Our machine-tending cells load round turned parts with one robot arm each, and operators now change jaws by hand between part sizes. We need a three-finger pneumatic gripper that centres and holds the whole range without a jaw change.

1. Grip round parts from 20 to 80 mm in diameter.
2. Payload is 1 kg, tips pointing down. At 5 bar, friction alone must hold at least twice the part's weight on dry parts (friction 0.4).
3. Air is filtered and set between 1 and 6 bar. It arrives through two 6 mm tubes from the cell's valve. Nothing electrical on the gripper; the cell senses grip by pressure.
4. Full opening or closing in 0.5 s or less.
5. At most 225 mm long from the robot's plate, and inside a 180 mm circle when wide open.
6. At most 0.8 kg without the part.
7. It fits our existing adapter plate: a spigot 55 mm h7, 3 mm high; three M4 threads on a 48 mm circle at 0, 90 and 180 degrees; a 4 mm dowel on a 24.5 mm radius at 105 degrees. The tubes leave at 270 degrees. Taught points must survive a refit.
8. Indoor use, with dust and some coolant mist. Our fitters must be able to strip it with ordinary bench tools.
9. We need 100 a year, at a works cost of about 350 euros each.

We are a general metalworking firm. We have sheet, machining and welding departments, and regular suppliers for castings, mouldings, extrusions, forgings, printed parts, coatings and standard components.

# The design

**What the grip asks of the air**

The 1 kg part weighs 9.81 N. Twice that on three pads at friction 0.4 needs 2 × 9.81 / (3 × 0.4) = 16.4 N at each pad, over the whole range from 20 to 80 mm. Each pad must travel at least 30 mm radially, and all three must move together so that the part ends up on the axis.

Radial sliding jaws are the first candidate. With a 40 mm shoe and 30 mm of travel, each guide is 70 mm long, so the body is a disc about 140 mm across. At 25 mm thick in aluminium that disc alone weighs about 1.0 kg, over the limit, and its slideways would collect dust. Single-pivot fingers are lighter, but a pad 120 mm above its pivot tilts about 14 degrees over 30 mm of travel and would touch on an edge.

I choose parallelogram fingers. Each has two parallel bars, 70 mm between pivots, so the tip stays upright. One cylinder on the axis moves a three-armed hub, and three short links drive the inner bars.

**Setting out one finger**

The inner bar pivots 25.5 mm from the axis and the outer bar 16.5 mm further out. The hub pins stand at 9 mm, the link is 27 mm long, and it joins the inner bar 22 mm above its pivot. A 15 mm stroke swings the bars from 26 degrees outward to 9 degrees inward. The pads then cover circles from 98 down to 14 mm, with room to spare at both ends.

The 16.5 mm spacing follows from the bars. At 26 degrees their centre lines are 16.5 × cos 26° = 14.8 mm apart, so 13 mm bars pass with 1.8 mm between them.

Drawing the rod in closes the fingers. Pushing would use the full piston area, but pulling keeps the links in tension, and the air then presses the cylinder's head up against the deck, so its fixing screws carry none of the grip.

**Why the cylinder is our own**

The grip is weakest on small parts, where the links stand steep. At 20 mm, each pad gets about 0.226 of its finger's share of the rod force. For 16.4 N I need 3 × 16.4 / 0.226 = 218 N, plus about 25 N that I allow for seal drag: 243 N. A 25 mm bore with a 10 mm rod pulls 412 mm² × 0.5 MPa = 206 N and fails. A 32 mm bore pulls 726 × 0.5 = 363 N and leaves 25 N at each pad.

Catalogue cylinders of 32 mm bore are about 45 mm square or more. The plate's M4 screws sit at a 24 mm radius, and their 4.5 mm clearance holes start 21.75 mm from the axis, inside such a body. So I make a barrel 39 mm wide, with a 3.5 mm wall at the flats. Hoop stress at 6 bar is 0.6 × 32 / (2 × 3.5) = 2.7 MPa. The side with the ports stands 23 mm from the axis, to give the M5 threads depth.

The head is one with the barrel, so bore, seal gland and bush seat are cut in one chucking. An extruded barrel would need a die for 100 pieces a year; square bar needs none. A turned cover and a standard retaining ring close the rear. The seals, PTFE-lined rod bush, acetal guide band and rubber bumpers are all bought. The rod is bought hard-chromed bar with its ends turned.

**Forces through the linkage**

The hardest normal grip is at 6 bar with the fingers wide open. The rod pulls 435 N and the links lie only 14.54 degrees from level, so each carries 435 / 3 / sin 14.54° = 578 N. That gives 154 N at the pad.

The inner bar bends most at the link pin: 6.6 N m on two cheeks totalling 4.7 mm thick, 13 mm deep, with a 4 mm hole. That is about 52 MPa, and 580 N of tension adds 14 MPa. Aluminium 6061-T6 yields well above 200 MPa. Each grip starts from zero, so the stress swings by ±33 MPa, against a fatigue strength of about 95 MPa. In steel, the same structure would take the gripper to about 1.7 kg, so the mass limit settles the material.

All eighteen pivots are bought stainless shoulder screws, 4 mm by 10 mm, running directly in reamed holes. Each lock nut seats on the screw's shoulder, so tightening it can't clamp the 9.9 mm fork. In that grip the worst pin, at the tip, sees about 595 N, or 595 / (4 × 5) = 30 MPa on the tongue. Pressed bushes would wear better, but they would add dozens of parts and press fits to a gripper with a 350 euro aim.

**The body and the robot's plate**

The housing is 60 mm across, with a 55 H7 recess over the plate's spigot and a 4 H7 hole for the dowel, so it goes back to the same place within 0.06 mm. Three M4 × 60 screws run from the deck down through the wall and enter the plate by 9 mm, its spigot included.

The three finger brackets could be bolted on, but then six pivots would depend on three joints. I cut them from the same bar as the body. The blank is 97 mm across and 82 mm high, about 1.6 kg, and most of it becomes chips. At 100 a year that costs less than casting patterns followed by nearly the same machining. The housing is turned first, then milled to its brackets, and its pivots are drilled in a jig.

Bars, tips, links and hub are milled from 6061-T6, tumbled and anodised against the mist. One bar design serves all six places, which makes 600 a year of one part. Each tip has a flat grooved pad at its end and a hollow below.

**Air, assembly and stripping**

Two M5 push-in fittings sit one above the other in a 15 mm slot at 270 degrees. The upper closes the fingers and the lower opens them.

The cylinder is assembled and leak-tested alone, then slides into the housing from below. A 20 mm boss centres it and two M5 screws through the deck hold it. When opening at 6 bar the air pushes it away from the deck with 804 × 0.6 = 482 N. Both screws are on the port side, so prying about that edge raises their total to about 1.1 kN, well under the roughly 6 kN of preload that 3 N m gives them. Next comes the hub with its links, held by one M5 screw, and then, finger by finger, the two bars and the tip. Stripping is the reverse, with hex keys, small spanners and ring pliers.

**Check against the brief**

1. Range: met, 14 to 98 mm. Centring isn't shown: play at the links grows 70 / 22 = 3.2 times at the pads, and has to be summed before release.
2. Grip: met by calculation. The worst place is the 20 mm part, with 3 × 25 × 0.4 / 9.81 = 3.1 times the weight. The seal drag is an estimate and pivot friction is left out, so the grip is to be measured on the first one.
3. Air: 6 mm tubes and no electrics, met. Smooth motion at 1 bar is to be tested. Closing on nothing builds up the same pressure as a grip, so how the cell tells them apart has to be worked out.
4. Time: 15 mm at a throttled 60 mm/s is 0.25 s; to be tested with the cell's valve.
5. Size: met. It is longest with the bars upright, 201 mm from the plate, and stays inside a circle of about 163 mm wide open.
6. Mass: met on an estimate of 0.7 kg; the first one gets weighed.
7. Plate: recess, dowel and screw holes match. The play of H7 on h7 lets a refit shift the gripper by up to 0.03 + 0.03 = 0.06 mm; I must ask the buyer whether the taught points bear that.
8. Bench tools: met for stripping and for new seals; a worn rod bush has to be pressed out. Pivot wear in dust and mist is to be tested, since the linkage is open and the pins run in aluminium.
9. Volume and cost: not costed, so the 350 euros isn't shown; every part must be priced before release. Bar stock without dies, one bar design, one pivot size and bought seals serve the aim.

Two weak spots I don't accept. Nothing locks when the air fails, so the part can drop, and a safe hold without air is missed. Before release, a pilot-operated check valve with a manual vent must be added at the upper port, to trap the closing air; the model still lacks it. Its room above the lower fitting, only 21 mm away between centres, and a branch that brings the opening air to its pilot have to be worked out. Its release at 1 bar and its holding time have to be tested, and it uses some of the 0.1 kg left. At friction 0.1 the pads hold only 7.6 N on the smallest part, so a slim oiled part of 1 kg can slip; the robot may lift oiled parts only up to 7.6 / (2 × 9.81) = 0.39 kg, and heavier ones only once they are dry.

The others stay open until the buyer has answered. The hollows cradle only parts shorter than about 40 mm. Bare pads can mark a finished surface; if that isn't allowed, the tips need soft facings, which aren't in the model yet. Pad height changes by about 3.4 mm over the range, which the robot program must allow for.

The likeliest abuse is one finger closing alone on a fixed part. At 80 mm and 6 bar its link carries 435 / sin 30.5° = 857 N, which raises the inner bar to about 82 MPa, and the rod bush sees about 1.6 kN, or 16 MPa. Both pass: the bar yields above 200 MPa, and such bushes carry over 100 MPa at slow speed. Wide open the bush would see about 5 kN, which I don't accept, so the robot must be centred on every fixed part before the fingers close: an 80 mm part only 98 / 2 − 80 / 2 = 9 mm off centre meets a finger wide open.

design.py (build123d, millimetres) builds the pieces and their assembly, and ends with product, the parts list, where each made piece names the folder of its shop programs. Its other words: bodies: what moves as one, the first standing still; joins: how the copies of a body hold; joints: a tree, each at 0 in the pose drawn; flexible: thin and springy; stops: copies that meet at the end of a range; loops: pins that close a linkage; order: each copy with the way it comes from, and how far; show: about six seconds of the product at work; stands: false if it is held, hung or bolted down; mounted: what a wall, door or bench holds; part_of: the larger machine; yearly: how many are made in a year; spec: the ratings, loads, sizes and flows of such a product; drives: what moves each axis; tools: tool points with their payload; tolerances: datums, sizes and fits that matter, by piece.

FILE: design.py
"""Three-finger pneumatic linkage gripper: one compact cylinder, a three-armed hub, three parallelogram fingers."""
import math

from build123d import *


# Linkage, in the plane of one finger. A: hub to link, B: link to inner bar, C and D: bars to housing, E and F: bars to tip
FINGERS = 3
PORT_AZIMUTH = 270
PIVOT_R, PIVOT_Z, PIVOT_SPAN = 25.5, 75.5, 16.5
HUB_PIN_R = 9
BAR_LENGTH, BAR_DRIVE_AT, BAR_SPARE_AT = 70, 22, 47
LINK_LENGTH = 27
STROKE = 15
PIVOT_D, PIN_L, PIN_THREAD, FORK_GAP, TONGUE_T = 4, 10, 6, 5.2, 5
PIVOT_PLAY, END_PLAY = 0.04, 0.1  # e9 shoulders in H7 holes; each nut seats on its shoulder and leaves the fork free
BREAK, LEAD_IN, FORK_LEAD, SEAL_LEAD = 0.3, 0.5, (0.4, 1), (0.5, 1.5)  # edge breaks and lead-ins
M5_D, M5_CORE, M5_DEPTH, M5_RUN_OUT = 5, 4.2, 12, 3  # tapped holes

# Housing
HOUSING_D, DECK_Z = 60, 58
ARM_T, SHOULDER_Z, ARM_SLOPE = 12, 68, 45
ARM_ROOT_R = 5.5  # the cutter's corner under each bracket
LUG_R, BOWL_R, BOWL_FOOT_R = 6.5, 14, 9
ROD_HOLE_D = 12
SLOT_W, SLOT_TOP = 15, 45.5
POCKET_PLAY, POCKET_TOP = 0.5, 52
PILOT_D, PILOT_DEPTH = 20, 4.8
MOUNT_PCD, MOUNT_ANGLES, M4_CLEAR, M4_CBORE = 48, (0, 90, 180), 4.5, 8  # ISO 273 holes for three ISO 4762 M4x60 into the robot's adapter plate
REGISTER_D, REGISTER_DEPTH = 55, 2.5  # H7 recess; its floor seats on the adapter plate's h7 spigot, which is 3 high
DOWEL_D, DOWEL_DEPTH, DOWEL_R, DOWEL_ANGLE = 4, 6, 24.5, 105  # H7 hole for the adapter plate's ISO 8734 dowel
SPARE_X, SPARE_Y, M3_CLEAR, M3_CBORE, M5_CLEAR = 16.5, -6.5, 3.4, 6.5, 5.8
M4_CBORE_DEPTH, M3_CBORE_DEPTH = 4.5, 3.5

# Bar and link
BAR_W, LOWER_FORK_END, UPPER_FORK_END = 13, 32.5, 54.5
LINK_BIG_EYE_R, LINK_WAIST, LINK_BLEND_R = 6, 7, 4
LINK_SMALL_EYE_R = 4.5  # inside the hub's fork

# Fingertip, from pivot E: x outward, y toward the end
TIP_T, TIP_H = 14, 55
PAD_X, PAD_H, PAD_T = -7, 11, 5
HOLLOW_MID, CHIN_X = (-3, 22), -6.5  # the chin stays behind the pad, so that a long part meets the pads alone
BACK_TOP_X, HEEL = 4, (25, 3)
NOSE_R, HEEL_R, CHIN_R = 2.5, 0.5, 5
STEP_X, STEP_Y, LEDGE_Y = 10.5, 38.5, 10
TIP_POCKET_R, STEP_R, PAD_BACK_R = 2, 2.5, 1.5
SHOULDER_R, CUSP_R, HEEL_ANGLE, LIP_ANGLE = 7, 6, 50, 115
WINDOW_X, WINDOW_Y0, WINDOW_Y1, WINDOW_W = 5, 11, 35, 5.5
GROOVES, GROOVE_PITCH, GROOVE_DEPTH = 7, 1.4, 0.45

# Hub
HUB_H, HUB_CORNER_R = 12, 3.2
HUB_SLOT_FROM, HUB_SLOT_CORNER_R = 3.5, 1.6
HUB_HOLE_D, HUB_SEAT_DEPTH = 5.2, 2

# Cylinder, 32 bore x 15 stroke. The grip needs this bore, and catalogue cylinders that have it are too wide for the housing and its deck screws
BORE = 32
BARREL_W, BARREL_R, BARREL_L, HEAD_T = 39, 10.5, 49, 12
BOSS_H, PILOT_PLAY = 3.5, 0.03
BOLT_SQUARE = 25.5
BOLT_THREAD, BOLT_DEPTH = 9.2, 10.5
PORT_Z = (16, 37)
PORT_FACE, PORT_THREAD, PORT_DEPTH, PASSAGE_D, PASSAGE_SHIFT = 23, 4.5, 6, 2, 1
BUSH_D, BUSH_L, BUSH_FLANGE_D, BUSH_FLANGE_T, BUSH_PRESS, BUSH_PLAY = 12, 12, 18, 1, 0.04, 0.02  # ISO 3547 flanged bush in an H7 seat
BUSH_BEND_R, BUSH_SEAT_CHAMFER = 1, 1.2  # the seat's chamfer clears the ISO 3547 bend under the bush's flange
GLAND_D, GLAND_W, GLAND_LIP, ROD_SEAL_H = 14, 3.15, 1, 2.8
SEAT_D, SEAT_DEPTH = 34, 5
CLIP_GROOVE_D, CLIP_GROOVE_W, CLIP_T, CLIP_BACK, CLIP_LUG, CLIP_EYE = 35.7, 1.6, 1.5, 3.3, 5.4, 2.5  # DIN 472, 34 x 1.5
COVER_SPIGOT, COVER_FLANGE, COVER_LAND, COVER_PLAY, FLANGE_PLAY = 5.5, 1.5, 1.2, 0.08, 0.2
SCREW_ROOM_D, SCREW_ROOM_DEPTH = 11, 5
CORD, RING_GROOVE_D, RING_GROOVE_W = 2, 28.6, 2.6  # ISO 3601 O-rings 28 x 2, on the piston and on the cover
BUMPER_D, BUMPER_BORE, BUMPER_T = 20, 14, 1.5
RECESS_D, BUMPER_SUNK = 20.4, 0.5

# Piston and rod. The bush and the guide band carry the hub's side load, and the piston's lands stay clear of the bore
PISTON_D, PISTON_H, PISTON_LAND, PISTON_NOSE_D, PISTON_NOSE_H = 31.5, 9.5, 1, 28, 1.5
BAND_GROOVE_D, BAND_GROOVE_W, BAND_W, BAND_PLAY, BAND_GAP = 28.9, 2.5, 2.4, 0.06, 1.5  # ISO 10766 bearing ring, 2.5 x 1.55
ROD_SEAT_DEPTH, PISTON_HOLE_D = 6, 5.5
STEM_CORD, STEM_SEAL_D, STEM_SEAL_W, STEM_SEAL_AT = 1.5, 12.4, 2, 2.7
ROD_D, ROD_L, ROD_PLAY = 10, 51.5, 0.02  # piston-rod bar, sold ground to f7 and hard-chromed
NECK_D, NECK_L, NECK_PLAY, NECK_RAMP = 9, 9, 0.03, 2  # the flats lie on a neck that passes the rod seal untouched
FLATS_AF, FLATS_H, FLATS_BELOW = 8, 6, 2.5

# Push-in fitting for 6 mm tube, M5 x 0.8 port thread (ISO 261)
TUBE_D, FITTING_AF, FITTING_HEX, FITTING_L, FITTING_NECK_D = 6, 12, (2, 8.5), 10.5, 11.5
FITTING_THREAD, FITTING_PASSAGE, GASKET_D, GASKET_T = 3.5, 2.5, 8, 0.5
COLLAR_D, COLLAR_T, COLLAR_STEM_D, COLLAR_GAP = 13, 2, 8.5, 1
COLLAR_IN, COLLAR_BARB_D, COLLAR_BARB_H, GRAB_T, TUBE_SEAL_T, TUBE_SEAL_SQUEEZE = 3, 9.4, 1, 1, 2, 0.3

# Worked out from the sizes above
AZIMUTHS = [(PORT_AZIMUTH + k * 360 / FINGERS) % 360 for k in range(FINGERS)]
FORK_T = PIN_L - END_PLAY
BARREL_Z = POCKET_TOP - BARREL_L
HEAD_Z, COVER_Z = POCKET_TOP - HEAD_T, BARREL_Z + SEAT_DEPTH + COVER_SPIGOT
COVER_T = COVER_SPIGOT + COVER_FLANGE
PISTON_Z = HEAD_Z - (BUMPER_T - BUMPER_SUNK)
PISTON_SEAL_Z = -PISTON_NOSE_H - PISTON_LAND - RING_GROOVE_W / 2
BAND_Z = PISTON_SEAL_Z - RING_GROOVE_W / 2 - PISTON_LAND - BAND_GROOVE_W / 2
ROD_Z = PISTON_Z - ROD_SEAT_DEPTH
DECK_BOLTS = [(side * BOLT_SQUARE / 2, -BOLT_SQUARE / 2) for side in (-1, 1)]
MOUNTS = [(MOUNT_PCD / 2 * math.cos(math.radians(a)), MOUNT_PCD / 2 * math.sin(math.radians(a))) for a in MOUNT_ANGLES]
DOWEL = (DOWEL_R * math.cos(math.radians(DOWEL_ANGLE)), DOWEL_R * math.sin(math.radians(DOWEL_ANGLE)))
SPARES = [(-SPARE_X, SPARE_Y), (SPARE_X, SPARE_Y)]
PASSAGE_Z = (PORT_Z[0] - PASSAGE_SHIFT, PORT_Z[1] + PASSAGE_SHIFT)
HUB_REACH = HUB_PIN_R + HUB_H / 2
BAR_HOLES = (0, BAR_DRIVE_AT, BAR_SPARE_AT, BAR_LENGTH)
GROOVE_Y = [TIP_H - GROOVE_PITCH * (k + 1) for k in range(GROOVES)]
BOTTOM = (Align.CENTER, Align.CENTER, Align.MIN)
TOP = (Align.CENTER, Align.CENTER, Align.MAX)


def polar(centre, radius, angle):
    return (centre[0] + radius * math.cos(math.radians(angle)), centre[1] + radius * math.sin(math.radians(angle)))


def lean_at(hub_z):
    """How far the bars lean outward when the hub's pins stand at this height."""
    dr, dz = HUB_PIN_R - PIVOT_R, hub_z - PIVOT_Z
    gap = math.hypot(dr, dz)
    return math.degrees(math.atan2(dr, dz) % -math.tau + math.acos((gap**2 + BAR_DRIVE_AT**2 - LINK_LENGTH**2) / (2 * gap * BAR_DRIVE_AT)))


def link_slope(lean):
    return math.degrees(math.acos((PIVOT_R + BAR_DRIVE_AT * math.sin(math.radians(lean)) - HUB_PIN_R) / LINK_LENGTH))


# Rod out, the bars lean 26 degrees and the pads stand on a circle of 98; rod in, they lean 9 degrees inward and the circle is 14
HUB_Z = ROD_Z + ROD_L - HUB_SEAT_DEPTH + HUB_H / 2
OPEN_LEAN, SHUT_LEAN = lean_at(HUB_Z), lean_at(HUB_Z - STROKE)
OPEN = {"A": (HUB_PIN_R, HUB_Z), "C": (PIVOT_R, PIVOT_Z), "D": (PIVOT_R + PIVOT_SPAN, PIVOT_Z)}
OPEN |= {pivot: polar(OPEN[foot], length, 90 - OPEN_LEAN) for pivot, foot, length in (("B", "C", BAR_DRIVE_AT), ("E", "C", BAR_LENGTH), ("F", "D", BAR_LENGTH))}

# The housing's turned blank: a cone flares out to the rim that carries the pivots, and a bowl sinks to the deck
CONE_TOP = polar(OPEN["D"], LUG_R, ARM_SLOPE - 90)
CONE_Z = CONE_TOP[1] - (CONE_TOP[0] - HOUSING_D / 2) * math.tan(math.radians(ARM_SLOPE))
RIM_Z, RIM_IN, RIM_OUT = PIVOT_Z + LUG_R, PIVOT_R - LUG_R, PIVOT_R + PIVOT_SPAN + LUG_R
BOWL_TOP_Z = DECK_Z + math.sqrt(BOWL_R**2 - (BOWL_R - RIM_IN + BOWL_FOOT_R) ** 2)


def corners(sketch, *points):
    """The sketch's corners that lie nearest to these points."""
    return [sketch.vertices().sort_by_distance((x, y, 0))[0] for x, y in points]


def mouths(part, places):
    """The rims of the pivot holes at these places."""
    return [e for e in part.edges().filter_by(GeomType.CIRCLE) if abs(e.radius - PIVOT_D / 2) < 0.01 and any((e.arc_center - p.position).length < 0.01 for p in places)]


def finger_plane(azimuth):
    """X outward, Y toward the tips, Z along the pivots."""
    return Rot(0, 0, azimuth) * Rot(90, 0, 0)


def tangent_from(point, centre, radius, side):
    """Where a line from the point touches the circle."""
    way = math.degrees(math.atan2(point[1] - centre[1], point[0] - centre[0]))
    return polar(centre, radius, way + side * math.degrees(math.acos(radius / math.dist(point, centre))))


def turned(points):
    """A half section (radius, height), ready to revolve about Z."""
    with BuildSketch(Plane.XZ) as half:
        with BuildLine():
            Polyline(*points, close=True)
        make_face()
    return half.sketch


def fork_lead(mouth, way):
    """The flare at a fork's mouth, across the slot; the fork opens along X, this way."""
    flare, length = FORK_LEAD
    half = [(mouth - way * length, -way * FORK_GAP / 2), (mouth + way * length, -way * (FORK_GAP / 2 + 2 * flare))]
    return half + [(x, -y) for x, y in reversed(half)]


def ring(outer, bore, height):
    with BuildPart() as part:
        Cylinder(outer / 2, height, align=BOTTOM)
        Hole(bore / 2)
    return part.part


def barrel_section(play=0):
    """The cylinder's outline, or with play that of its pocket; the wall toward -Y is thick enough for the ports."""
    with BuildSketch() as section:
        with Locations((0, BARREL_W / 2 + play)):
            RectangleRounded(BARREL_W + 2 * play, BARREL_W / 2 + PORT_FACE + 2 * play, BARREL_R + play, align=(Align.CENTER, Align.MAX))
    return section.sketch


def housing_plan():
    """The body's circle with the three brackets, seen from above."""
    root = math.sqrt((HOUSING_D / 2) ** 2 - (ARM_T / 2) ** 2)
    with BuildSketch() as plan:
        Circle(HOUSING_D / 2)
        with PolarLocations(0, FINGERS, PORT_AZIMUTH):
            Rectangle(RIM_OUT + 2, ARM_T, align=(Align.MIN, Align.CENTER))
        fillet(corners(plan, *[polar(polar((0, 0), root, a), ARM_T / 2, a + side) for a in AZIMUTHS for side in (90, -90)]), ARM_ROOT_R)
    return plan.sketch


def make_housing():
    plan, pocket, cone_foot = housing_plan(), barrel_section(POCKET_PLAY), polar((HOUSING_D / 2, CONE_Z), -2, ARM_SLOPE)
    with BuildPart() as housing:
        with BuildSketch(Plane.XZ):
            with BuildLine():
                Polyline((BOWL_FOOT_R, DECK_Z), (0, DECK_Z), (0, cone_foot[1]), cone_foot, CONE_TOP)
                RadiusArc(CONE_TOP, (PIVOT_R + PIVOT_SPAN, RIM_Z), -LUG_R)
                Line((PIVOT_R + PIVOT_SPAN, RIM_Z), (PIVOT_R, RIM_Z))
                RadiusArc((PIVOT_R, RIM_Z), (RIM_IN, PIVOT_Z), -LUG_R)
                Line((RIM_IN, PIVOT_Z), (RIM_IN, BOWL_TOP_Z))
                RadiusArc((RIM_IN, BOWL_TOP_Z), (BOWL_FOOT_R, DECK_Z), BOWL_R)
            make_face()
        revolve(axis=Axis.Z)
        # Three sectors come away and leave the brackets, each with a tongue above its shoulders
        for level, thickness in ((DECK_Z, ARM_T), (SHOULDER_Z, TONGUE_T)):
            with BuildSketch(Plane.XY.offset(level)):
                Circle(RIM_OUT + 4)
                with PolarLocations(0, FINGERS, PORT_AZIMUTH):
                    Rectangle(RIM_OUT + 2, thickness, align=(Align.MIN, Align.CENTER), mode=Mode.SUBTRACT)
            extrude(amount=RIM_Z, mode=Mode.SUBTRACT)
        extrude(plan, RIM_Z + 1, dir=(0, 0, 1), mode=Mode.INTERSECT)
        Cylinder(HOUSING_D / 2, DECK_Z, rotation=(0, 0, PORT_AZIMUTH), align=BOTTOM)
        chamfer(housing.edges().group_by(Axis.Z)[0], LEAD_IN)
        # The register centres the gripper on the robot, and the dowel hole clocks it
        revolve(turned([(0, 0), (REGISTER_D / 2 + LEAD_IN, 0), (REGISTER_D / 2, LEAD_IN), (REGISTER_D / 2, REGISTER_DEPTH), (0, REGISTER_DEPTH)]), Axis.Z, mode=Mode.SUBTRACT)
        with Locations((*DOWEL, REGISTER_DEPTH)):
            Cylinder(DOWEL_D / 2, DOWEL_DEPTH, align=BOTTOM, mode=Mode.SUBTRACT)
        # Pocket for the cylinder, with the slot for its fittings and the pilot for its boss
        extrude(pocket, POCKET_TOP, mode=Mode.SUBTRACT)
        chamfer([e for mouth in housing.faces().filter_by(Plane.XY).sort_by(Axis.Z)[1].inner_wires() for e in mouth.edges()], BREAK)
        with BuildSketch():
            Rectangle(SLOT_W, HOUSING_D, align=(Align.CENTER, Align.MAX))
        extrude(amount=SLOT_TOP, mode=Mode.SUBTRACT)
        revolve(turned([(0, POCKET_TOP), (PILOT_D / 2 + LEAD_IN, POCKET_TOP), (PILOT_D / 2, POCKET_TOP + LEAD_IN), (PILOT_D / 2, POCKET_TOP + PILOT_DEPTH),
                        (ROD_HOLE_D / 2, POCKET_TOP + PILOT_DEPTH), (ROD_HOLE_D / 2, DECK_Z), (0, DECK_Z)]), Axis.Z, mode=Mode.SUBTRACT)
        # Deck holes: two for the cylinder, three for the mounting bolts, two spare
        with Locations(Plane.XY.offset(DECK_Z)):
            with Locations(*DECK_BOLTS):
                Cylinder(M5_CLEAR / 2, DECK_Z - POCKET_TOP, align=TOP, mode=Mode.SUBTRACT)
            with Locations(*MOUNTS):
                Cylinder(M4_CLEAR / 2, DECK_Z, align=TOP, mode=Mode.SUBTRACT)
                Cylinder(M4_CBORE / 2, M4_CBORE_DEPTH, align=TOP, mode=Mode.SUBTRACT)
            with Locations(*SPARES):
                Cylinder(M3_CLEAR / 2, DECK_Z - POCKET_TOP, align=TOP, mode=Mode.SUBTRACT)
                Cylinder(M3_CBORE / 2, M3_CBORE_DEPTH, align=TOP, mode=Mode.SUBTRACT)
        with Locations(*[finger_plane(a) * Pos(*OPEN[p]) for a in AZIMUTHS for p in "CD"]):
            Cylinder(PIVOT_D / 2, ARM_T, mode=Mode.SUBTRACT)
        chamfer(mouths(housing, [finger_plane(a) * Pos(*OPEN[p], side * TONGUE_T / 2) for a in AZIMUTHS for p in "CD" for side in (1, -1)]), BREAK)
    return housing.part


def bar_outline():
    with BuildSketch() as outline:
        with Locations((BAR_LENGTH / 2, 0)):
            SlotCenterToCenter(BAR_LENGTH, BAR_W)
    return outline.sketch


def make_bar():
    outline = bar_outline()
    with BuildPart() as bar:
        extrude(outline, FORK_T / 2, both=True)
        with Locations(*[(x, 0) for x in BAR_HOLES]):
            Hole(PIVOT_D / 2)
        chamfer([e for f in bar.faces().filter_by(Axis.Z) for e in f.edges()], BREAK)
        with BuildSketch(Plane.XZ):
            with Locations((LOWER_FORK_END - BAR_LENGTH / 2, 0), (UPPER_FORK_END + BAR_LENGTH / 2, 0)):
                SlotOverall(BAR_LENGTH, FORK_GAP)
            Polygon(*fork_lead(-BAR_W / 2, -1), align=None)
            Polygon(*fork_lead(BAR_LENGTH + BAR_W / 2, 1), align=None)
        extrude(amount=BAR_W, both=True, mode=Mode.SUBTRACT)
    return bar.part


def link_outline():
    with BuildSketch() as outline:
        Circle(LINK_SMALL_EYE_R)
        with Locations((LINK_LENGTH, 0)):
            Circle(LINK_BIG_EYE_R)
        Rectangle(LINK_LENGTH, LINK_WAIST, align=(Align.MIN, Align.CENTER))
        fillet([v for v in outline.vertices() if abs(abs(v.Y) - LINK_WAIST / 2) < 0.01], LINK_BLEND_R)
    return outline.sketch


def make_link():
    outline = link_outline()
    with BuildPart() as link:
        extrude(outline, TONGUE_T / 2, both=True)
        with Locations((0, 0), (LINK_LENGTH, 0)):
            Hole(PIVOT_D / 2)
        chamfer([e for f in link.faces().filter_by(Axis.Z) for e in f.edges()], BREAK)
    return link.part


def tip_outline():
    """Pad, hollow, tongue and back, seen from the side."""
    spur, hollow_end, chin = tangent_from(HEEL, (PIVOT_SPAN, 0), LUG_R, -1), (CHIN_X, 0), (CHIN_X, -LUG_R)
    with BuildSketch() as outline:
        with BuildLine():
            Polyline(spur, HEEL, (BACK_TOP_X, TIP_H), (PAD_X, TIP_H), (PAD_X, TIP_H - PAD_H))
            ThreePointArc((PAD_X, TIP_H - PAD_H), HOLLOW_MID, hollow_end)
            Polyline(hollow_end, chin, (PIVOT_SPAN, -LUG_R))
            RadiusArc((PIVOT_SPAN, -LUG_R), spur, -LUG_R)
        make_face()
        for point, radius in (((BACK_TOP_X, TIP_H), NOSE_R), (chin, CHIN_R), (hollow_end, CHIN_R), (HEEL, HEEL_R)):
            fillet(corners(outline, point), radius)
    return outline.sketch


def tip_pockets():
    """What is milled from each side to leave the back rib."""
    far_x, far_y, wall = HEEL[0] + 8, TIP_H + 8, PAD_X + PAD_T
    with BuildSketch() as pockets:
        with BuildLine():
            Polyline((PAD_X - 8, far_y), (PAD_X - 8, TIP_H), (wall, TIP_H), (wall, STEP_Y), (STEP_X, STEP_Y), (STEP_X, LEDGE_Y), (far_x, LEDGE_Y), (far_x, far_y), close=True)
        make_face()
        fillet(corners(pockets, (wall, STEP_Y), (STEP_X, LEDGE_Y)), TIP_POCKET_R)
        fillet(corners(pockets, (STEP_X, STEP_Y)), STEP_R)
        fillet(corners(pockets, (wall, TIP_H)), PAD_BACK_R)
    return pockets.sketch


def tip_relief():
    """What is milled from each side to leave the tongue: its shoulders follow the round ends of the bars."""
    e, f = (0, 0), (PIVOT_SPAN, 0)
    cusp = math.degrees(math.acos(PIVOT_SPAN / 2 / (SHOULDER_R + CUSP_R)))
    heel, lip, low = polar(f, SHOULDER_R, HEEL_ANGLE), polar(e, SHOULDER_R, LIP_ANGLE), -LUG_R - 8
    beyond, before = polar(heel, 14, HEEL_ANGLE - 90), polar(lip, 14, LIP_ANGLE + 90)
    with BuildSketch() as relief:
        with BuildLine():
            Polyline(heel, beyond, (beyond[0], low), (before[0], low), before, lip)
            RadiusArc(lip, polar(e, SHOULDER_R, cusp), SHOULDER_R)
            RadiusArc(polar(e, SHOULDER_R, cusp), polar(f, SHOULDER_R, 180 - cusp), -CUSP_R)
            RadiusArc(polar(f, SHOULDER_R, 180 - cusp), heel, SHOULDER_R)
        make_face()
    return relief.sketch


def tip_window():
    with BuildSketch() as window:
        with Locations((WINDOW_X, (WINDOW_Y0 + WINDOW_Y1) / 2)):
            SlotOverall(WINDOW_Y1 - WINDOW_Y0, WINDOW_W, rotation=90)
    return window.sketch


def make_fingertip():
    outline, window, pockets, relief = tip_outline(), tip_window(), tip_pockets(), tip_relief()
    with BuildPart() as tip:
        extrude(outline, TIP_T / 2, both=True)
        extrude(window, TIP_T, both=True, mode=Mode.SUBTRACT)
        for level in (TONGUE_T / 2, -TONGUE_T / 2 - TIP_T):
            with BuildSketch(Plane.XY.offset(level)):
                add([pockets, relief])
            extrude(amount=TIP_T, dir=(0, 0, 1), mode=Mode.SUBTRACT)
        chamfer(tip.edges().group_by(Axis.Z)[0] + tip.edges().group_by(Axis.Z)[-1], BREAK)
        with Locations((0, 0), (PIVOT_SPAN, 0)):
            Hole(PIVOT_D / 2)
        chamfer(mouths(tip, [Pos(x, 0, side * TONGUE_T / 2) for x in (0, PIVOT_SPAN) for side in (1, -1)]), BREAK)
        with BuildSketch():
            with Locations(*[(PAD_X, y) for y in GROOVE_Y]):
                RegularPolygon(GROOVE_DEPTH, 4)
        extrude(amount=TIP_T, both=True, mode=Mode.SUBTRACT)
    return tip.part


def hub_plan():
    """The three arms, seen from above."""
    with BuildSketch() as plan:
        with PolarLocations(0, FINGERS):
            Rectangle(HUB_REACH, FORK_T, align=(Align.MIN, Align.CENTER))
        fillet(plan.vertices().sort_by_distance((0, 0, 0))[:FINGERS], HUB_CORNER_R)
    return plan.sketch


def make_hub():
    plan, arms = hub_plan(), [finger_plane(k * 360 / FINGERS) for k in range(FINGERS)]
    with BuildPart() as hub:
        extrude(plan, HUB_H / 2, both=True)
        # Each arm ends in a half round about its pivot
        with BuildSketch(*[Plane(arm) for arm in arms]):
            with Locations((HUB_PIN_R, 0)):
                Rectangle(HUB_H, 2 * HUB_H, align=(Align.MIN, Align.CENTER))
                Circle(HUB_H / 2, mode=Mode.SUBTRACT)
        extrude(amount=FORK_T / 2 + 1, both=True, mode=Mode.SUBTRACT)
        with BuildSketch():
            with PolarLocations(HUB_SLOT_FROM, FINGERS):
                RectangleRounded(HUB_REACH, FORK_GAP, HUB_SLOT_CORNER_R, align=(Align.MIN, Align.CENTER))
            with PolarLocations(HUB_REACH, FINGERS):
                Polygon(*fork_lead(0, 1), align=None)
        extrude(amount=HUB_H, both=True, mode=Mode.SUBTRACT)
        with Locations(*[arm * Pos(HUB_PIN_R, 0) for arm in arms]):
            Cylinder(PIVOT_D / 2, FORK_T, mode=Mode.SUBTRACT)
        chamfer(mouths(hub, [arm * Pos(HUB_PIN_R, 0, side * FORK_T / 2) for arm in arms for side in (1, -1)]), BREAK)
        # Seat for the rod's neck, and the hole for its screw
        revolve(turned([(0, -HUB_H / 2), (NECK_D / 2, -HUB_H / 2), (NECK_D / 2, HUB_SEAT_DEPTH - HUB_H / 2), (HUB_HOLE_D / 2, HUB_SEAT_DEPTH - HUB_H / 2),
                        (HUB_HOLE_D / 2, HUB_H / 2), (0, HUB_H / 2)]), Axis.Z, mode=Mode.SUBTRACT)
    return hub.part


def make_barrel():
    """z = 0 is the open end. The head is one with the barrel, so that bore, seal gland and bush seat run true to each other."""
    section, seat, bush, boss = barrel_section(), SEAT_D / 2, BUSH_D / 2, (PILOT_D - PILOT_PLAY) / 2
    groove, head, top = SEAT_DEPTH - COVER_FLANGE, BARREL_L - HEAD_T, BARREL_L + BOSS_H
    gland = head + GLAND_LIP
    with BuildPart() as barrel:
        extrude(section, BARREL_L)
        Cylinder(boss, top, align=BOTTOM)
        chamfer(barrel.edges().group_by(Axis.Z)[-1], LEAD_IN)
        revolve(turned([(0, 0), (seat + BREAK, 0), (seat, BREAK), (seat, groove - CLIP_GROOVE_W), (CLIP_GROOVE_D / 2, groove - CLIP_GROOVE_W), (CLIP_GROOVE_D / 2, groove), (seat, groove),
                        (seat, SEAT_DEPTH), (BORE / 2 + SEAL_LEAD[0], SEAT_DEPTH), (BORE / 2, SEAT_DEPTH + SEAL_LEAD[1]), (BORE / 2, head),
                        (bush, head), (bush, gland), (GLAND_D / 2, gland), (GLAND_D / 2, gland + GLAND_W), (bush, gland + GLAND_W),
                        (bush, top - BUSH_SEAT_CHAMFER), (bush + BUSH_SEAT_CHAMFER, top), (0, top)]), Axis.Z, mode=Mode.SUBTRACT)
        with Locations(*[(x, y, BARREL_L) for x, y in DECK_BOLTS]):
            Cylinder(M5_D / 2, BOLT_THREAD, align=TOP, mode=Mode.SUBTRACT)
            Cylinder(M5_CORE / 2, BOLT_DEPTH, align=TOP, mode=Mode.SUBTRACT)
        # M5 ports; the passages lie toward the ends, clear of the piston seal
        with Locations(Plane.XZ.offset(PORT_FACE)):
            with Locations(*[(0, z - BARREL_Z) for z in PORT_Z]):
                Cylinder(M5_D / 2, PORT_THREAD, align=TOP, mode=Mode.SUBTRACT)
                Cylinder(M5_CORE / 2, PORT_DEPTH, align=TOP, mode=Mode.SUBTRACT)
            with Locations(*[(0, z - BARREL_Z) for z in PASSAGE_Z]):
                Cylinder(PASSAGE_D / 2, PORT_FACE, align=TOP, mode=Mode.SUBTRACT)
    return barrel.part


def make_rear_cover():
    """z = 0 faces the piston. The spigot seals in the bore; the flange lies between the barrel's shoulder and the retaining ring, and its chamfer clears the radius in the seat's corner."""
    r, flange = (BORE - COVER_PLAY) / 2, (SEAT_D - FLANGE_PLAY) / 2
    with BuildPart() as cover:
        revolve(turned([(0, SCREW_ROOM_DEPTH), (SCREW_ROOM_D / 2, SCREW_ROOM_DEPTH), (SCREW_ROOM_D / 2, BUMPER_SUNK), (RECESS_D / 2, BUMPER_SUNK), (RECESS_D / 2, 0), (r - LEAD_IN, 0), (r, LEAD_IN),
                        (r, COVER_LAND), (RING_GROOVE_D / 2, COVER_LAND), (RING_GROOVE_D / 2, COVER_LAND + RING_GROOVE_W), (r, COVER_LAND + RING_GROOVE_W),
                        (r, COVER_SPIGOT), (flange - BREAK, COVER_SPIGOT), (flange, COVER_SPIGOT + BREAK), (flange, COVER_T), (0, COVER_T)]), Axis.Z)
    return cover.part


def make_piston():
    """z = 0 faces the head. From there: the nose, the seal's groove and the guide band's groove; the rod's end sits in the seat."""
    r, nose, seat, hole = PISTON_D / 2, PISTON_NOSE_D / 2, ROD_D / 2, PISTON_HOLE_D / 2
    with BuildPart() as piston:
        revolve(turned([(seat + BREAK, -BUMPER_SUNK), (RECESS_D / 2, -BUMPER_SUNK), (RECESS_D / 2, 0), (nose - BREAK, 0), (nose, -BREAK), (nose, -PISTON_NOSE_H),
                        (r - BREAK, -PISTON_NOSE_H), (r, -PISTON_NOSE_H - BREAK), (r, BREAK - PISTON_H), (r - BREAK, -PISTON_H),
                        (hole, -PISTON_H), (hole, -ROD_SEAT_DEPTH), (seat, -ROD_SEAT_DEPTH), (seat, -BUMPER_SUNK - BREAK)]), Axis.Z)
        with BuildSketch(Plane.XZ):
            for start, end, z, width in ((RING_GROOVE_D, BORE, PISTON_SEAL_Z, RING_GROOVE_W), (BAND_GROOVE_D, BORE, BAND_Z, BAND_GROOVE_W), (PISTON_HOLE_D, STEM_SEAL_D, -STEM_SEAL_AT, STEM_SEAL_W)):
                with Locations((start / 2, z)):
                    Rectangle((end - start) / 2, width, align=(Align.MIN, Align.CENTER))
        revolve(axis=Axis.Z, mode=Mode.SUBTRACT)
    return piston.part


def make_piston_rod():
    """z = 0 is the piston's end. A ramp leads down to the neck, which has the spanner flats and centres the hub; both ends are tapped M5."""
    r, neck = (ROD_D - ROD_PLAY) / 2, (NECK_D - NECK_PLAY) / 2
    with BuildPart() as rod:
        revolve(turned([(0, 0), (r - SEAL_LEAD[0], 0), (r, SEAL_LEAD[1]), (r, ROD_L - NECK_L - NECK_RAMP), (neck, ROD_L - NECK_L), (neck, ROD_L - BREAK), (neck - BREAK, ROD_L), (0, ROD_L)]), Axis.Z)
        with Locations(Rot(180, 0, 0), Pos(0, 0, ROD_L)):
            Cylinder(M5_CORE / 2, M5_DEPTH + M5_RUN_OUT, align=TOP, mode=Mode.SUBTRACT)
            Cylinder(M5_D / 2, M5_DEPTH, align=TOP, mode=Mode.SUBTRACT)
        with Locations((0, 0, ROD_L - FLATS_BELOW)), PolarLocations(FLATS_AF / 2, 2):
            Box(ROD_D, ROD_D, FLATS_H, align=(Align.MIN, Align.CENTER, Align.MAX), mode=Mode.SUBTRACT)
    return rod.part


# Bought parts
def socket_screw(d, length, head_d, head_h, key, shoulder=None):
    with BuildPart() as screw:
        Cylinder(head_d / 2, head_h, align=BOTTOM)
        chamfer(screw.edges().group_by(Axis.Z)[-1], head_h / 10)
        Cylinder(d / 2, length, align=TOP)
        chamfer(screw.edges().group_by(Axis.Z)[0], d / 8)
        if shoulder:
            Cylinder(shoulder[0] / 2, shoulder[1], align=TOP)
            chamfer(screw.edges().filter_by_position(Axis.Z, -shoulder[1], -shoulder[1]).sort_by(SortBy.RADIUS)[-1], 0.15)
        with BuildSketch(Plane.XY.offset(head_h)):
            RegularPolygon(key / 2, 6, major_radius=False)
        extrude(amount=-0.55 * head_h, mode=Mode.SUBTRACT)
    return screw.part


def make_deck_screw():
    return socket_screw(5, 14, 8.5, 5, 4)


def make_piston_screw():
    return socket_screw(5, 14, 8.5, 5, 4)


def make_hub_screw():
    return socket_screw(5, 20, 8.5, 5, 4)


def make_shoulder_screw():
    return socket_screw(3, PIN_L + PIN_THREAD, 7, 3, 2, shoulder=(PIVOT_D - PIVOT_PLAY, PIN_L))


def make_pivot_screw():
    return socket_screw(3, PIN_L + PIN_THREAD, 6, 1.8, 2, shoulder=(PIVOT_D - PIVOT_PLAY, PIN_L))


def hex_nut(d, af, height, collar=0):
    corner = af / math.sqrt(3)
    with BuildPart() as nut:
        with BuildSketch():
            RegularPolygon(corner, 6)
        extrude(amount=height)
        revolve(turned([(0, 0), (af / 2 - 0.1, 0), (corner + 0.1, af / 14), (corner + 0.1, height - af / 14), (af / 2 - 0.1, height), (0, height)]), Axis.Z, mode=Mode.INTERSECT)
        if collar:
            Cylinder(0.47 * af, height + collar, align=BOTTOM)
            fillet(nut.edges().group_by(Axis.Z)[-1], 0.1 * af)
        Hole(d / 2)
    return nut.part


def make_pivot_nut():
    return hex_nut(3, 5.5, 2.4, 1.6)  # one size of lock nut on all pivots


def make_rod_bush():
    """z = 0 is the face under the flange, which is bent out of the wall."""
    with BuildPart() as bush:
        Cylinder((BUSH_D + BUSH_PRESS) / 2, BUSH_L - BUSH_FLANGE_T, align=TOP)
        chamfer(bush.edges().group_by(Axis.Z)[0], BREAK)
        Cylinder(BUSH_FLANGE_D / 2, BUSH_FLANGE_T, align=BOTTOM)
        Hole((ROD_D + BUSH_PLAY) / 2)
        chamfer(bush.edges().group_by(Axis.Z)[0].sort_by(SortBy.RADIUS)[0], BREAK)
        for level in (0, BUSH_FLANGE_T):
            fillet(bush.edges().filter_by_position(Axis.Z, level, level).sort_by(SortBy.RADIUS)[0], BUSH_BEND_R + level)
    return bush.part


def make_guide_band():
    """A split ring, opened over the piston's last land."""
    with BuildPart() as band:
        Cylinder((BORE - BAND_PLAY) / 2, BAND_W)
        Hole(BAND_GROOVE_D / 2)
        Box(BORE, BAND_GAP, BAND_W, align=(Align.MIN, Align.CENTER, Align.CENTER), mode=Mode.SUBTRACT)
    return band.part


def make_bumper():
    return ring(BUMPER_D, BUMPER_BORE, BUMPER_T)


def o_ring(bore, cord):
    with BuildPart() as seal:
        Torus((bore + cord) / 2, cord / 2)
    return seal.part


def make_bore_o_ring():
    """Stretched into its groove, and squeezed alike by groove and bore."""
    return o_ring((RING_GROOVE_D + BORE) / 2 - CORD, CORD)


def make_stem_o_ring():
    return o_ring(ROD_D, STEM_CORD)


def make_rod_seal():
    """A U-cup that opens toward the piston."""
    rod, seat = ROD_D / 2, GLAND_D / 2
    with BuildPart() as seal:
        revolve(turned([(rod - 0.2, 0.3), (rod + 0.4, 0), (rod + 1, 1.4), (seat - 0.4, 0), (seat + 0.2, 0.3), (seat, 1.8), (seat, ROD_SEAL_H), (rod + 0.1, ROD_SEAL_H), (rod + 0.1, 1.8)]), Axis.Z)
    return seal.part


def make_retaining_ring():
    outer = CLIP_GROOVE_D / 2
    with BuildPart() as clip:
        with BuildSketch():
            Circle(outer)
            with Locations((0.7, 0)):
                Circle(outer - CLIP_BACK + 0.7, mode=Mode.SUBTRACT)
            with PolarLocations(outer - CLIP_LUG / 2 - 0.1, 2, -24, 96):
                Circle(CLIP_LUG / 2 - 0.1)
                Circle(CLIP_EYE / 2, mode=Mode.SUBTRACT)
            Rectangle(2 * outer, 8, align=(Align.MIN, Align.CENTER), mode=Mode.SUBTRACT)
        extrude(amount=CLIP_T)
    return clip.part


def make_fitting_body():
    """z = 0 bears on the sealing washer, and the M5 thread points to -z."""
    hex0, hex1 = FITTING_HEX
    tip, corner, neck = -FITTING_THREAD - GASKET_T, FITTING_AF / math.sqrt(3), FITTING_NECK_D / 2
    catch, floor = FITTING_L - COLLAR_IN + COLLAR_BARB_H, FITTING_L - COLLAR_IN - GRAB_T - TUBE_SEAL_T
    with BuildPart() as body:
        with BuildSketch(Plane.XY.offset(tip)):
            RegularPolygon(corner, 6, rotation=90)
        extrude(amount=FITTING_L - tip)
        revolve(turned([(FITTING_PASSAGE / 2, tip), (M5_CORE / 2, tip), (M5_D / 2, tip + 0.4), (M5_D / 2, 0), (GASKET_D / 2, 0), (neck, hex0 - 1), (neck, hex0), (corner + 0.1, hex0 + 0.7), (corner + 0.1, hex1 - 0.7),
                        (neck, hex1), (neck, FITTING_L - 0.5), (neck - 0.5, FITTING_L), (COLLAR_STEM_D / 2, FITTING_L), (COLLAR_STEM_D / 2, catch), (COLLAR_BARB_D / 2, catch),
                        (COLLAR_BARB_D / 2, floor), (TUBE_D / 2 + 0.05, floor), (TUBE_D / 2 + 0.05, 2), (FITTING_PASSAGE / 2, 1.5)]), Axis.Z, mode=Mode.INTERSECT)
    return body.part


def make_fitting_collar():
    with BuildPart() as collar:
        with Locations((0, 0, COLLAR_GAP)):
            Cylinder(COLLAR_D / 2, COLLAR_T, align=BOTTOM)
            fillet(collar.edges().filter_by(GeomType.CIRCLE), 0.6)
            Cylinder(COLLAR_STEM_D / 2, COLLAR_GAP + COLLAR_IN, align=TOP)
        with Locations((0, 0, -COLLAR_IN)):
            Cylinder(COLLAR_BARB_D / 2, COLLAR_BARB_H, align=BOTTOM)
        Hole(TUBE_D / 2 + 0.1)
        chamfer(collar.edges().group_by(Axis.Z)[-1].sort_by(SortBy.RADIUS)[0], 0.4)
    return collar.part


def make_grab_ring():
    """Its lip leans inward and bites the tube."""
    with BuildPart() as grab:
        revolve(turned([(COLLAR_BARB_D / 2, 0), (COLLAR_BARB_D / 2, GRAB_T), (3.9, GRAB_T), (TUBE_D / 2 - 0.1, 0.2), (TUBE_D / 2, 0), (4, GRAB_T - 0.2), (4.4, GRAB_T - 0.2), (4.4, 0)]), Axis.Z)
    return grab.part


def make_tube_seal():
    return ring(COLLAR_BARB_D, TUBE_D - 0.4, TUBE_SEAL_T + TUBE_SEAL_SQUEEZE)


def make_sealing_washer():
    return ring(GASKET_D, M5_D, GASKET_T)


# The eighteen pivots, finger by finger: the fork that carries each, the side of its head, and which heads are tall. All are 4 x 10 shoulder screws, and any fits any place
FORK_OF = {"A": "hub", "B": "inner bar", "C": "inner bar", "D": "outer bar", "E": "inner bar", "F": "outer bar"}
HEADS_AHEAD = ("EF", "BCD", "D")
TALL_HEADS = ("BCDEF", "", "C")
PINS = [(k, p) for k in range(FINGERS) for p in "ABCDEF"]
TALL_PINS = [(k, p) for k, p in PINS if p in TALL_HEADS[k]]
LOW_PINS = [pin for pin in PINS if pin not in TALL_PINS]


def on_finger(k, pivot, angle=0):
    return finger_plane(AZIMUTHS[k]) * Pos(*OPEN[pivot]) * Rot(0, 0, angle)


def pin_place(k, pivot):
    """At the face under the head, with +z out of that face."""
    return on_finger(k, pivot) * Rot(0 if pivot in HEADS_AHEAD[k] else 180, 0, 0) * Pos(0, 0, FORK_T / 2)


def port_place(z, out=0):
    return Pos(0, -PORT_FACE - out, z) * Rot(90, 0, 0)

if __name__ == "__main__":
    housing, bar, link, fingertip, hub = make_housing(), make_bar(), make_link(), make_fingertip(), make_hub()
    barrel, rear_cover, piston, piston_rod = make_barrel(), make_rear_cover(), make_piston(), make_piston_rod()
    deck_screw, hub_screw, piston_screw, shoulder_screw, pivot_screw = make_deck_screw(), make_hub_screw(), make_piston_screw(), make_shoulder_screw(), make_pivot_screw()
    pivot_nut, rod_bush, guide_band, bumper = make_pivot_nut(), make_rod_bush(), make_guide_band(), make_bumper()
    bore_o_ring, stem_o_ring, rod_seal, retaining_ring = make_bore_o_ring(), make_stem_o_ring(), make_rod_seal(), make_retaining_ring()
    fitting_body, fitting_collar, grab_ring, tube_seal, sealing_washer = make_fitting_body(), make_fitting_collar(), make_grab_ring(), make_tube_seal(), make_sealing_washer()
    rear, at_piston = Pos(0, 0, COVER_Z) * Rot(180, 0, 0), Pos(0, 0, PISTON_Z)
    assembly = Compound(children=[
        Location((0, 0, 0)) * housing,  # Housing-1
        Location((0, 0, BARREL_Z)) * barrel,  # Cylinder barrel-1
        Location((0, 0, POCKET_TOP + BOSS_H)) * rod_bush,  # Rod bush-1
        Location((0, 0, HEAD_Z + GLAND_LIP + GLAND_W - ROD_SEAL_H)) * rod_seal,  # Rod seal-1
        rear * rear_cover,  # Rear cover-1
        rear * Pos(0, 0, COVER_LAND + RING_GROOVE_W / 2) * bore_o_ring,  # Cover O-ring-1
        rear * Pos(0, 0, COVER_T) * retaining_ring,  # Retaining ring-1
        *[face * bumper for face in (at_piston * Pos(0, 0, -BUMPER_SUNK), rear * Pos(0, 0, BUMPER_SUNK - BUMPER_T))],  # Bumper
        Location((0, 0, ROD_Z)) * piston_rod,  # Piston rod-1
        at_piston * piston,  # Piston-1
        at_piston * Pos(0, 0, PISTON_SEAL_Z) * bore_o_ring,  # Piston seal-1
        at_piston * Pos(0, 0, BAND_Z) * guide_band,  # Guide band-1
        at_piston * Pos(0, 0, -STEM_SEAL_AT) * stem_o_ring,  # Stem O-ring-1
        at_piston * Pos(0, 0, -PISTON_H) * Rot(180, 0, 0) * piston_screw,  # Piston screw, thread lock-1
        *[port_place(z) * sealing_washer for z in PORT_Z],  # Sealing washer
        *[port_place(z, GASKET_T) * fitting_body for z in PORT_Z],  # Push-in fitting
        *[port_place(z, GASKET_T + FITTING_L) * fitting_collar for z in PORT_Z],  # Release collar
        *[port_place(z, GASKET_T + FITTING_L - COLLAR_IN - GRAB_T) * grab_ring for z in PORT_Z],  # Grab ring
        *[port_place(z, GASKET_T + FITTING_L - COLLAR_IN - GRAB_T - TUBE_SEAL_T - TUBE_SEAL_SQUEEZE) * tube_seal for z in PORT_Z],  # Tube seal
        *[Location((x, y, DECK_Z)) * deck_screw for x, y in DECK_BOLTS],  # Deck screw, thread lock
        Location((0, 0, HUB_Z), (0, 0, PORT_AZIMUTH)) * hub,  # Hub-1
        Location((0, 0, HUB_Z + HUB_H / 2)) * hub_screw,  # Hub screw, thread lock-1
        *[on_finger(k, "A", link_slope(OPEN_LEAN)) * link for k in range(FINGERS)],  # Short link
        *[on_finger(k, p, 90 - OPEN_LEAN) * bar for p in "CD" for k in range(FINGERS)],  # Long bar
        *[on_finger(k, "E") * fingertip for k in range(FINGERS)],  # Fingertip
        *[pin_place(*pin) * shoulder_screw for pin in TALL_PINS],  # Shoulder screw
        *[pin_place(*pin) * pivot_screw for pin in LOW_PINS],  # Pivot screw
        *[pin_place(*pin) * Pos(0, 0, -PIN_L) * Rot(180, 0, 0) * pivot_nut for pin in PINS],  # Pivot nut
    ])


def spot(k, pivot, shift=(0, 0)):
    return list((on_finger(k, pivot) * Pos(*shift)).position)


def pad(k):
    return spot(k, "E", (PAD_X, TIP_H - PAD_H / 2))


def opening_axis(k):
    """A positive turn about it leans finger k outward."""
    return [-math.sin(math.radians(AZIMUTHS[k])), math.cos(math.radians(AZIMUTHS[k])), 0]


def hardware(k, pivot):
    """The screw and the nut of one pivot."""
    name, pins = ("Shoulder screw", TALL_PINS) if (k, pivot) in TALL_PINS else ("Pivot screw", LOW_PINS)
    return [f"{name}-{pins.index((k, pivot)) + 1}", f"Pivot nut-{PINS.index((k, pivot)) + 1}"]


def carried(fork, fingers):
    return [copy for k, p in PINS if k in fingers and FORK_OF[p] == fork for copy in hardware(k, p)]


def put(copies, way, travel):
    return {"put": copies, "from": way, "travel": travel}


def pinning(k, pivot):
    way = [c * (-1 if pivot in HEADS_AHEAD[k] else 1) for c in opening_axis(k)]
    screw, nut = hardware(k, pivot)
    return [put([screw], way, 18), put([nut], [-c for c in way], 9)]


def along(k, angle):
    """The way in finger k's plane that rises outward at this angle."""
    return list((finger_plane(AZIMUTHS[k]) * Pos(*polar((0, 0), 1, angle))).position)


def bearing(place):
    """The fit of a pivot hole that lies about this place's Z."""
    return {"at": list((place * Pos(0, PIVOT_D / 2)).position), "size": "H7", "position": 0.05}


UP, DOWN, FRONT = [0, 0, 1], [0, 0, -1], [0, -1, 0]
ALL = range(FINGERS)
HUB_ARMS, CHEEK = [finger_plane(k * 360 / FINGERS) for k in ALL], (FORK_T + FORK_GAP) / 4
SWING = math.ceil(10 * (OPEN_LEAN - SHUT_LEAN)) / 10
LINK_SWING = math.ceil(10 * (link_slope(SHUT_LEAN) - link_slope(OPEN_LEAN))) / 10
WORKING_PRESSURE, TOP_PRESSURE, HAND_FORCE = 5, 6, 100
PULL_PER_BAR = 0.1 * math.pi / 4 * (BORE**2 - ROD_D**2)
# The links lie flattest wide open, and the pads press hardest there: 154 N at 6 bar, against 32 N when shut
LINK_FORCE = TOP_PRESSURE * PULL_PER_BAR / FINGERS / math.sin(math.radians(link_slope(OPEN_LEAN)))
PAD_FORCE = round(LINK_FORCE * BAR_DRIVE_AT * math.cos(math.radians(OPEN_LEAN + link_slope(OPEN_LEAN))) / (BAR_LENGTH * math.cos(math.radians(OPEN_LEAN))))
ALUMINIUM, SATIN, FINE = "aluminium 6061-T6", "satin anodised aluminium", "ISO 2768-fH"
FITTING = "push-in fitting, straight, M5 for 6 mm tube"
PIN = {"material": "stainless steel 304", "finish": "stainless steel", "threads": [{"male": True, "d": 3, "pitch": 0.5, "from": [0, 0, -PIN_L], "to": [0, 0, -PIN_L - PIN_THREAD]}]}

product = {
    "name": "Three-finger pneumatic gripper",
    "yearly": 100,
    "pieces": {
        "Housing": {"folder": "housing", "material": ALUMINIUM, "finish": "bright anodised aluminium"},
        "Long bar": {"folder": "long_bar", "material": ALUMINIUM, "finish": SATIN},
        "Fingertip": {"folder": "fingertip", "material": ALUMINIUM, "finish": SATIN},
        "Short link": {"folder": "short_link", "material": ALUMINIUM, "finish": SATIN},
        "Hub": {"folder": "hub", "material": ALUMINIUM, "finish": SATIN},
        "Cylinder barrel": {"folder": "cylinder_barrel", "material": ALUMINIUM, "finish": "dark grey anodised aluminium"},
        "Rear cover": {"folder": "rear_cover", "material": ALUMINIUM, "finish": "aluminium"},
        "Piston": {"folder": "piston", "material": ALUMINIUM, "finish": "aluminium"},
        "Piston rod": {"folder": "piston_rod", "material": "hardened shaft steel", "finish": "chrome"},
        "Bumper": {"bought": "flat rubber washer 14x20x1.5, NBR", "material": "rubber NBR", "finish": "black rubber", "grams": 0.3},
        "Cover O-ring": {"bought": "ORING 28x2", "material": "rubber NBR", "finish": "black rubber"},
        "Piston seal": {"bought": "ORING 28x2", "material": "rubber NBR", "finish": "black rubber"},
        "Stem O-ring": {"bought": "ORING 10x1.5", "material": "rubber NBR", "finish": "black rubber"},
        "Rod seal": {"bought": "pneumatic U-cup rod seal 10x14x2.8, NBR", "material": "rubber NBR", "finish": "black rubber", "grams": 0.2},
        "Rod bush": {"bought": "wrapped bronze flanged bush, PTFE lined, ISO 3547 10x12x12", "material": "phosphor bronze", "finish": "bronze", "grams": 4.7},
        "Guide band": {"bought": "split piston bearing ring ISO 10766, 32x28.9x2.5, acetal", "material": "acetal (POM)", "finish": "white plastic", "grams": 0.5, "flexible": True},
        "Retaining ring": {"bought": "retaining ring for bores DIN 472 34x1.5", "material": "spring steel", "finish": "blackened steel", "grams": 3.2, "flexible": True},
        "Piston screw, thread lock": {"bought": "ISO4762 M5x14", "finish": "blackened steel"},
        "Push-in fitting": {"bought": FITTING, "material": "brass C360", "finish": "brass", "grams": 8,
                            "threads": [{"male": True, "d": 5, "pitch": 0.8, "from": [0, 0, 0], "to": [0, 0, -FITTING_THREAD - GASKET_T]}]},
        "Release collar": {"bought": FITTING, "material": "acetal (POM)", "finish": "#1640c8 plastic", "grams": 0.5},
        "Grab ring": {"bought": FITTING, "material": "stainless spring steel 301", "finish": "stainless steel", "grams": 0.1},
        "Tube seal": {"bought": FITTING, "material": "rubber NBR", "finish": "black rubber", "grams": 0.1},
        "Sealing washer": {"bought": "port sealing washer M5, 5x8x0.5", "material": "PA6", "finish": "black plastic", "grams": 0.02},
        "Deck screw, thread lock": {"bought": "ISO4762 M5x14", "finish": "blackened steel"},
        "Hub screw, thread lock": {"bought": "ISO4762 M5x20", "finish": "stainless steel"},
        "Shoulder screw": {"bought": "socket shoulder screw 4 e9 x 10, M3, A2", "grams": 2.1, **PIN},
        "Pivot screw": {"bought": "low-head socket shoulder screw 4 e9 x 10, M3, A2", "grams": 1.7, **PIN},
        "Pivot nut": {"bought": "ISO10511 M3", "finish": "stainless steel"},
    },
    # Pivots, bore and seals are greased. Pivot nuts are nipped to 0.3 N m; the hub, deck and piston screws take 3 N m.
    # Each pin can turn in both fork and tongue, and is listed with its fork
    "bodies": {
        "frame": ["Housing-1"],
        "piston": ["Piston rod-1", "Piston-1", "Piston seal-1", "Guide band-1", "Stem O-ring-1", "Bumper-1", "Piston screw, thread lock-1", "Hub-1", "Hub screw, thread lock-1", *carried("hub", ALL)],
        **{f"link {k + 1}": [f"Short link-{k + 1}"] for k in ALL},
        **{f"inner bar {k + 1}": [f"Long bar-{k + 1}", *carried("inner bar", [k])] for k in ALL},
        **{f"outer bar {k + 1}": [f"Long bar-{k + 1 + FINGERS}", *carried("outer bar", [k])] for k in ALL},
        **{f"tip {k + 1}": [f"Fingertip-{k + 1}"] for k in ALL},
    },
    "joins": [["Rod bush-1", "Cylinder barrel-1", "press"], ["Bumper-1", "Piston-1", "glue"], ["Bumper-2", "Rear cover-1", "glue"]],
    "joints": [
        {"name": "stroke", "type": "slide", "on": "frame", "moves": "piston", "at": [0, 0, PISTON_Z], "axis": UP, "range": [-STROKE, 0]},
        *[{"name": f"{name} {k + 1}", "type": "hinge", "on": on if on in ("frame", "piston") else f"{on} {k + 1}", "moves": f"{name} {k + 1}",
           "at": spot(k, pivot), "axis": opening_axis(k), "range": span}
          for k in ALL for name, on, pivot, span in (("link", "piston", "A", [-LINK_SWING, 0]), ("inner bar", "frame", "C", [-SWING, 0]),
                                                     ("outer bar", "frame", "D", [-SWING, 0]), ("tip", "inner bar", "E", [0, SWING]))],
    ],
    "loops": [{"between": [f"{one} {k + 1}", f"{other} {k + 1}"], "at": spot(k, pivot), "axis": opening_axis(k)}
              for k in ALL for one, other, pivot in (("link", "inner bar", "B"), ("tip", "outer bar", "F"))],
    "stops": [{"joint": "stroke", "at": 0, "between": ["Bumper-1", "Cylinder barrel-1"]}, {"joint": "stroke", "at": -STROKE, "between": ["Piston-1", "Bumper-2"]}],
    # Supply: filtered air, 1 to 6 bar, from a bistable 5/2 valve and two exhaust throttles in the robot's cell, through two 6 mm tubes that end at the fittings.
    # The upper fitting feeds the rod side and closes the fingers; the lower one feeds the cap side and opens them.
    # Nothing on the gripper is electric, and it has no place for a sensor: the cell reads the grip from a pressure switch at its valve.
    # The grip lasts only while there is air. The rating is pressure times area, and leaves out about 25 N that the seals take
    "drives": [{"joint": "stroke", "by": ["Cylinder barrel-1", "Piston-1"], "rated": round(WORKING_PRESSURE * PULL_PER_BAR), "peak": round(TOP_PRESSURE * PULL_PER_BAR), "speed": 60}],
    "tools": [{"on": "Fingertip-1", "at": pad(0), "payload_kg": 1}],
    "order": [
        put(["Housing-1"], UP, 90),
        {"group": "rear end", "steps": [{"put": ["Rear cover-1"]}, put(["Cover O-ring-1"], UP, 6), put(["Bumper-2"], UP, 5)]},
        {"group": "piston", "steps": [{"put": ["Piston-1"]}, put(["Piston seal-1"], UP, 8), put(["Guide band-1"], DOWN, 6), put(["Stem O-ring-1"], UP, 6), put(["Bumper-1"], UP, 5),
                                      put(["Piston rod-1"], UP, 10), put(["Piston screw, thread lock-1"], DOWN, 18)]},
        {"group": "cylinder", "steps": [{"put": ["Cylinder barrel-1"]}, put(["Rod seal-1"], UP, 18), put(["Rod bush-1"], UP, 14), put(["@piston"], DOWN, 85),
                                        put(["@rear end"], DOWN, 14), put(["Retaining ring-1"], DOWN, 8), put(["Sealing washer-1", "Sealing washer-2"], FRONT, 5),
                                        *[put([f"{part}-{n}" for part in ("Push-in fitting", "Release collar", "Grab ring", "Tube seal")], FRONT, 8) for n in (1, 2)]]},
        put(["@cylinder"], DOWN, 90),
        put(["Deck screw, thread lock-1", "Deck screw, thread lock-2"], UP, 25),
        {"group": "spider", "steps": [{"put": ["Hub-1"]}, *[step for k in ALL for step in (put([f"Short link-{k + 1}"], along(k, 0), 14), *pinning(k, "A"))]]},
        put(["@spider"], UP, 15),
        put(["Hub screw, thread lock-1"], UP, 25),
        *[step for k in ALL for step in (put([f"Long bar-{k + 1}"], along(k, 90 - OPEN_LEAN), 45), *pinning(k, "C"), *pinning(k, "B"),
                                         put([f"Long bar-{k + 1 + FINGERS}"], along(k, 90 - OPEN_LEAN), 20), *pinning(k, "D"),
                                         put([f"Fingertip-{k + 1}"], along(k, 90 - OPEN_LEAN), 20), *pinning(k, "E"), *pinning(k, "F"))],
    ],
    "show": [{"move": {"stroke": -STROKE}, "seconds": 1.2}, {"move": {"stroke": -STROKE}, "seconds": 0.6}, {"move": {"stroke": 0}, "seconds": 1.2},
             {"move": {"stroke": -9}, "seconds": 1}, {"move": {"stroke": -9}, "seconds": 1}, {"move": {"stroke": 0}, "seconds": 1}],
    "stands": False,
    "mounted": ["Housing-1"],
    "part_of": "robot arm",
    # Fits hold after anodising
    "tolerances": {
        "Housing": {"general": FINE, "datums": [[0, (REGISTER_D - 1) / 2, REGISTER_DEPTH], [0, REGISTER_D / 2, REGISTER_DEPTH / 2]],
                    "features": [{"at": [0, REGISTER_D / 2, REGISTER_DEPTH / 2], "size": "H7"},
                                 {"at": [*DOWEL, REGISTER_DEPTH + DOWEL_DEPTH / 2], "size": "H7", "position": 0.05},
                                 {"at": [PILOT_D / 2, 0, POCKET_TOP + PILOT_DEPTH / 2], "size": "H7", "position": 0.03},
                                 *[bearing(on_finger(k, p)) for k in ALL for p in "CD"]]},
        "Cylinder barrel": {"general": "ISO 2768-mK", "datums": [[BARREL_W / 2 - 2, 0, BARREL_L], [BORE / 2, 0, BARREL_L / 2]],
                            "features": [{"at": [BORE / 2, 0, BARREL_L / 2], "size": "H8", "ra": 0.4},
                                         {"at": [BUSH_D / 2, 0, BARREL_L], "size": "H7", "position": 0.03},
                                         {"at": [GLAND_D / 2, 0, BARREL_L - HEAD_T + GLAND_LIP + GLAND_W / 2], "size": "H10"},
                                         {"at": [(PILOT_D - PILOT_PLAY) / 2, 0, BARREL_L + BOSS_H / 2], "size": "h7", "position": 0.05},
                                         {"at": [SEAT_D / 2, 0, SEAT_DEPTH - COVER_FLANGE / 2], "size": "H11"},
                                         {"at": [SEAT_D / 2 - BREAK, 0, SEAT_DEPTH], "place": 0.025},
                                         {"at": [SEAT_D / 2 + BREAK, 0, SEAT_DEPTH - COVER_FLANGE - CLIP_GROOVE_W], "place": 0.025}]},
        "Rear cover": {"general": FINE, "features": [{"at": [(BORE - COVER_PLAY) / 2, 0, COVER_SPIGOT - 1], "size": "h8"},
                                                     {"at": [RING_GROOVE_D / 2, 0, COVER_LAND + RING_GROOVE_W / 2], "size": "h9"}]},
        "Piston": {"general": FINE, "datums": [[(ROD_D + PISTON_HOLE_D) / 4, 0, -ROD_SEAT_DEPTH], [ROD_D / 2, 0, 1 - ROD_SEAT_DEPTH]],
                   "features": [{"at": [ROD_D / 2, 0, 1 - ROD_SEAT_DEPTH], "size": "H7"},
                                {"at": [STEM_SEAL_D / 2, 0, -STEM_SEAL_AT], "size": "H9"},
                                {"at": [RING_GROOVE_D / 2, 0, PISTON_SEAL_Z], "size": "h9", "position": 0.05},
                                {"at": [BAND_GROOVE_D / 2, 0, BAND_Z], "size": "h8", "position": 0.03}]},
        "Piston rod": {"general": FINE, "features": [{"at": [(ROD_D - ROD_PLAY) / 2, 0, ROD_L / 2], "size": "js7", "ra": 0.2},
                                                     {"at": [0, (NECK_D - NECK_PLAY) / 2, ROD_L - HUB_SEAT_DEPTH / 2], "size": "h8"}]},
        "Long bar": {"general": FINE, "datums": [[BAR_LENGTH / 2, 0, -FORK_T / 2]],
                     "features": [{"at": [BAR_LENGTH / 2, 0, FORK_T / 2], "place": 0.04}, *[bearing(Pos(x, 0, CHEEK)) for x in (0, BAR_DRIVE_AT, BAR_LENGTH)]]},
        "Short link": {"general": FINE, "features": [bearing(Pos(x, 0)) for x in (0, LINK_LENGTH)]},
        "Fingertip": {"general": FINE, "features": [bearing(Pos(x, 0)) for x in (0, PIVOT_SPAN)]},
        "Hub": {"general": FINE, "features": [{"at": [-NECK_D / 2, 0, (HUB_SEAT_DEPTH - HUB_H) / 2], "size": "H8"},
                                              *[bearing(arm * Pos(HUB_PIN_R, 0, CHEEK)) for arm in HUB_ARMS],
                                              *[{"at": list((arm * Pos(HUB_PIN_R, PIVOT_D, side * FORK_T / 2)).position), "place": 0.02} for arm in HUB_ARMS for side in (1, -1)]]},
    },
    "spec": {"grams": 700,
             "loads": [{"in": "Cylinder barrel-1", "bar": TOP_PRESSURE},
                       *[{"on": f"Fingertip-{k + 1}", "newtons": PAD_FORCE, "way": along(k, 0), "at": pad(k)} for k in ALL],
                       {"on": "Fingertip-1", "newtons": HAND_FORCE, "way": opening_axis(0), "at": pad(0)}],
             "mates": [["Housing-1", f"PCD {MOUNT_PCD}"]],
             "flows": [{"of": "air", "bar": TOP_PRESSURE, "in": [0, -PORT_FACE - FITTING_L, z], "out": [0, y, inside], "bore": PASSAGE_D}
                       for z, y, inside in zip(PORT_Z, (0, (BORE + PISTON_NOSE_D) / 4), PASSAGE_Z)]},
}
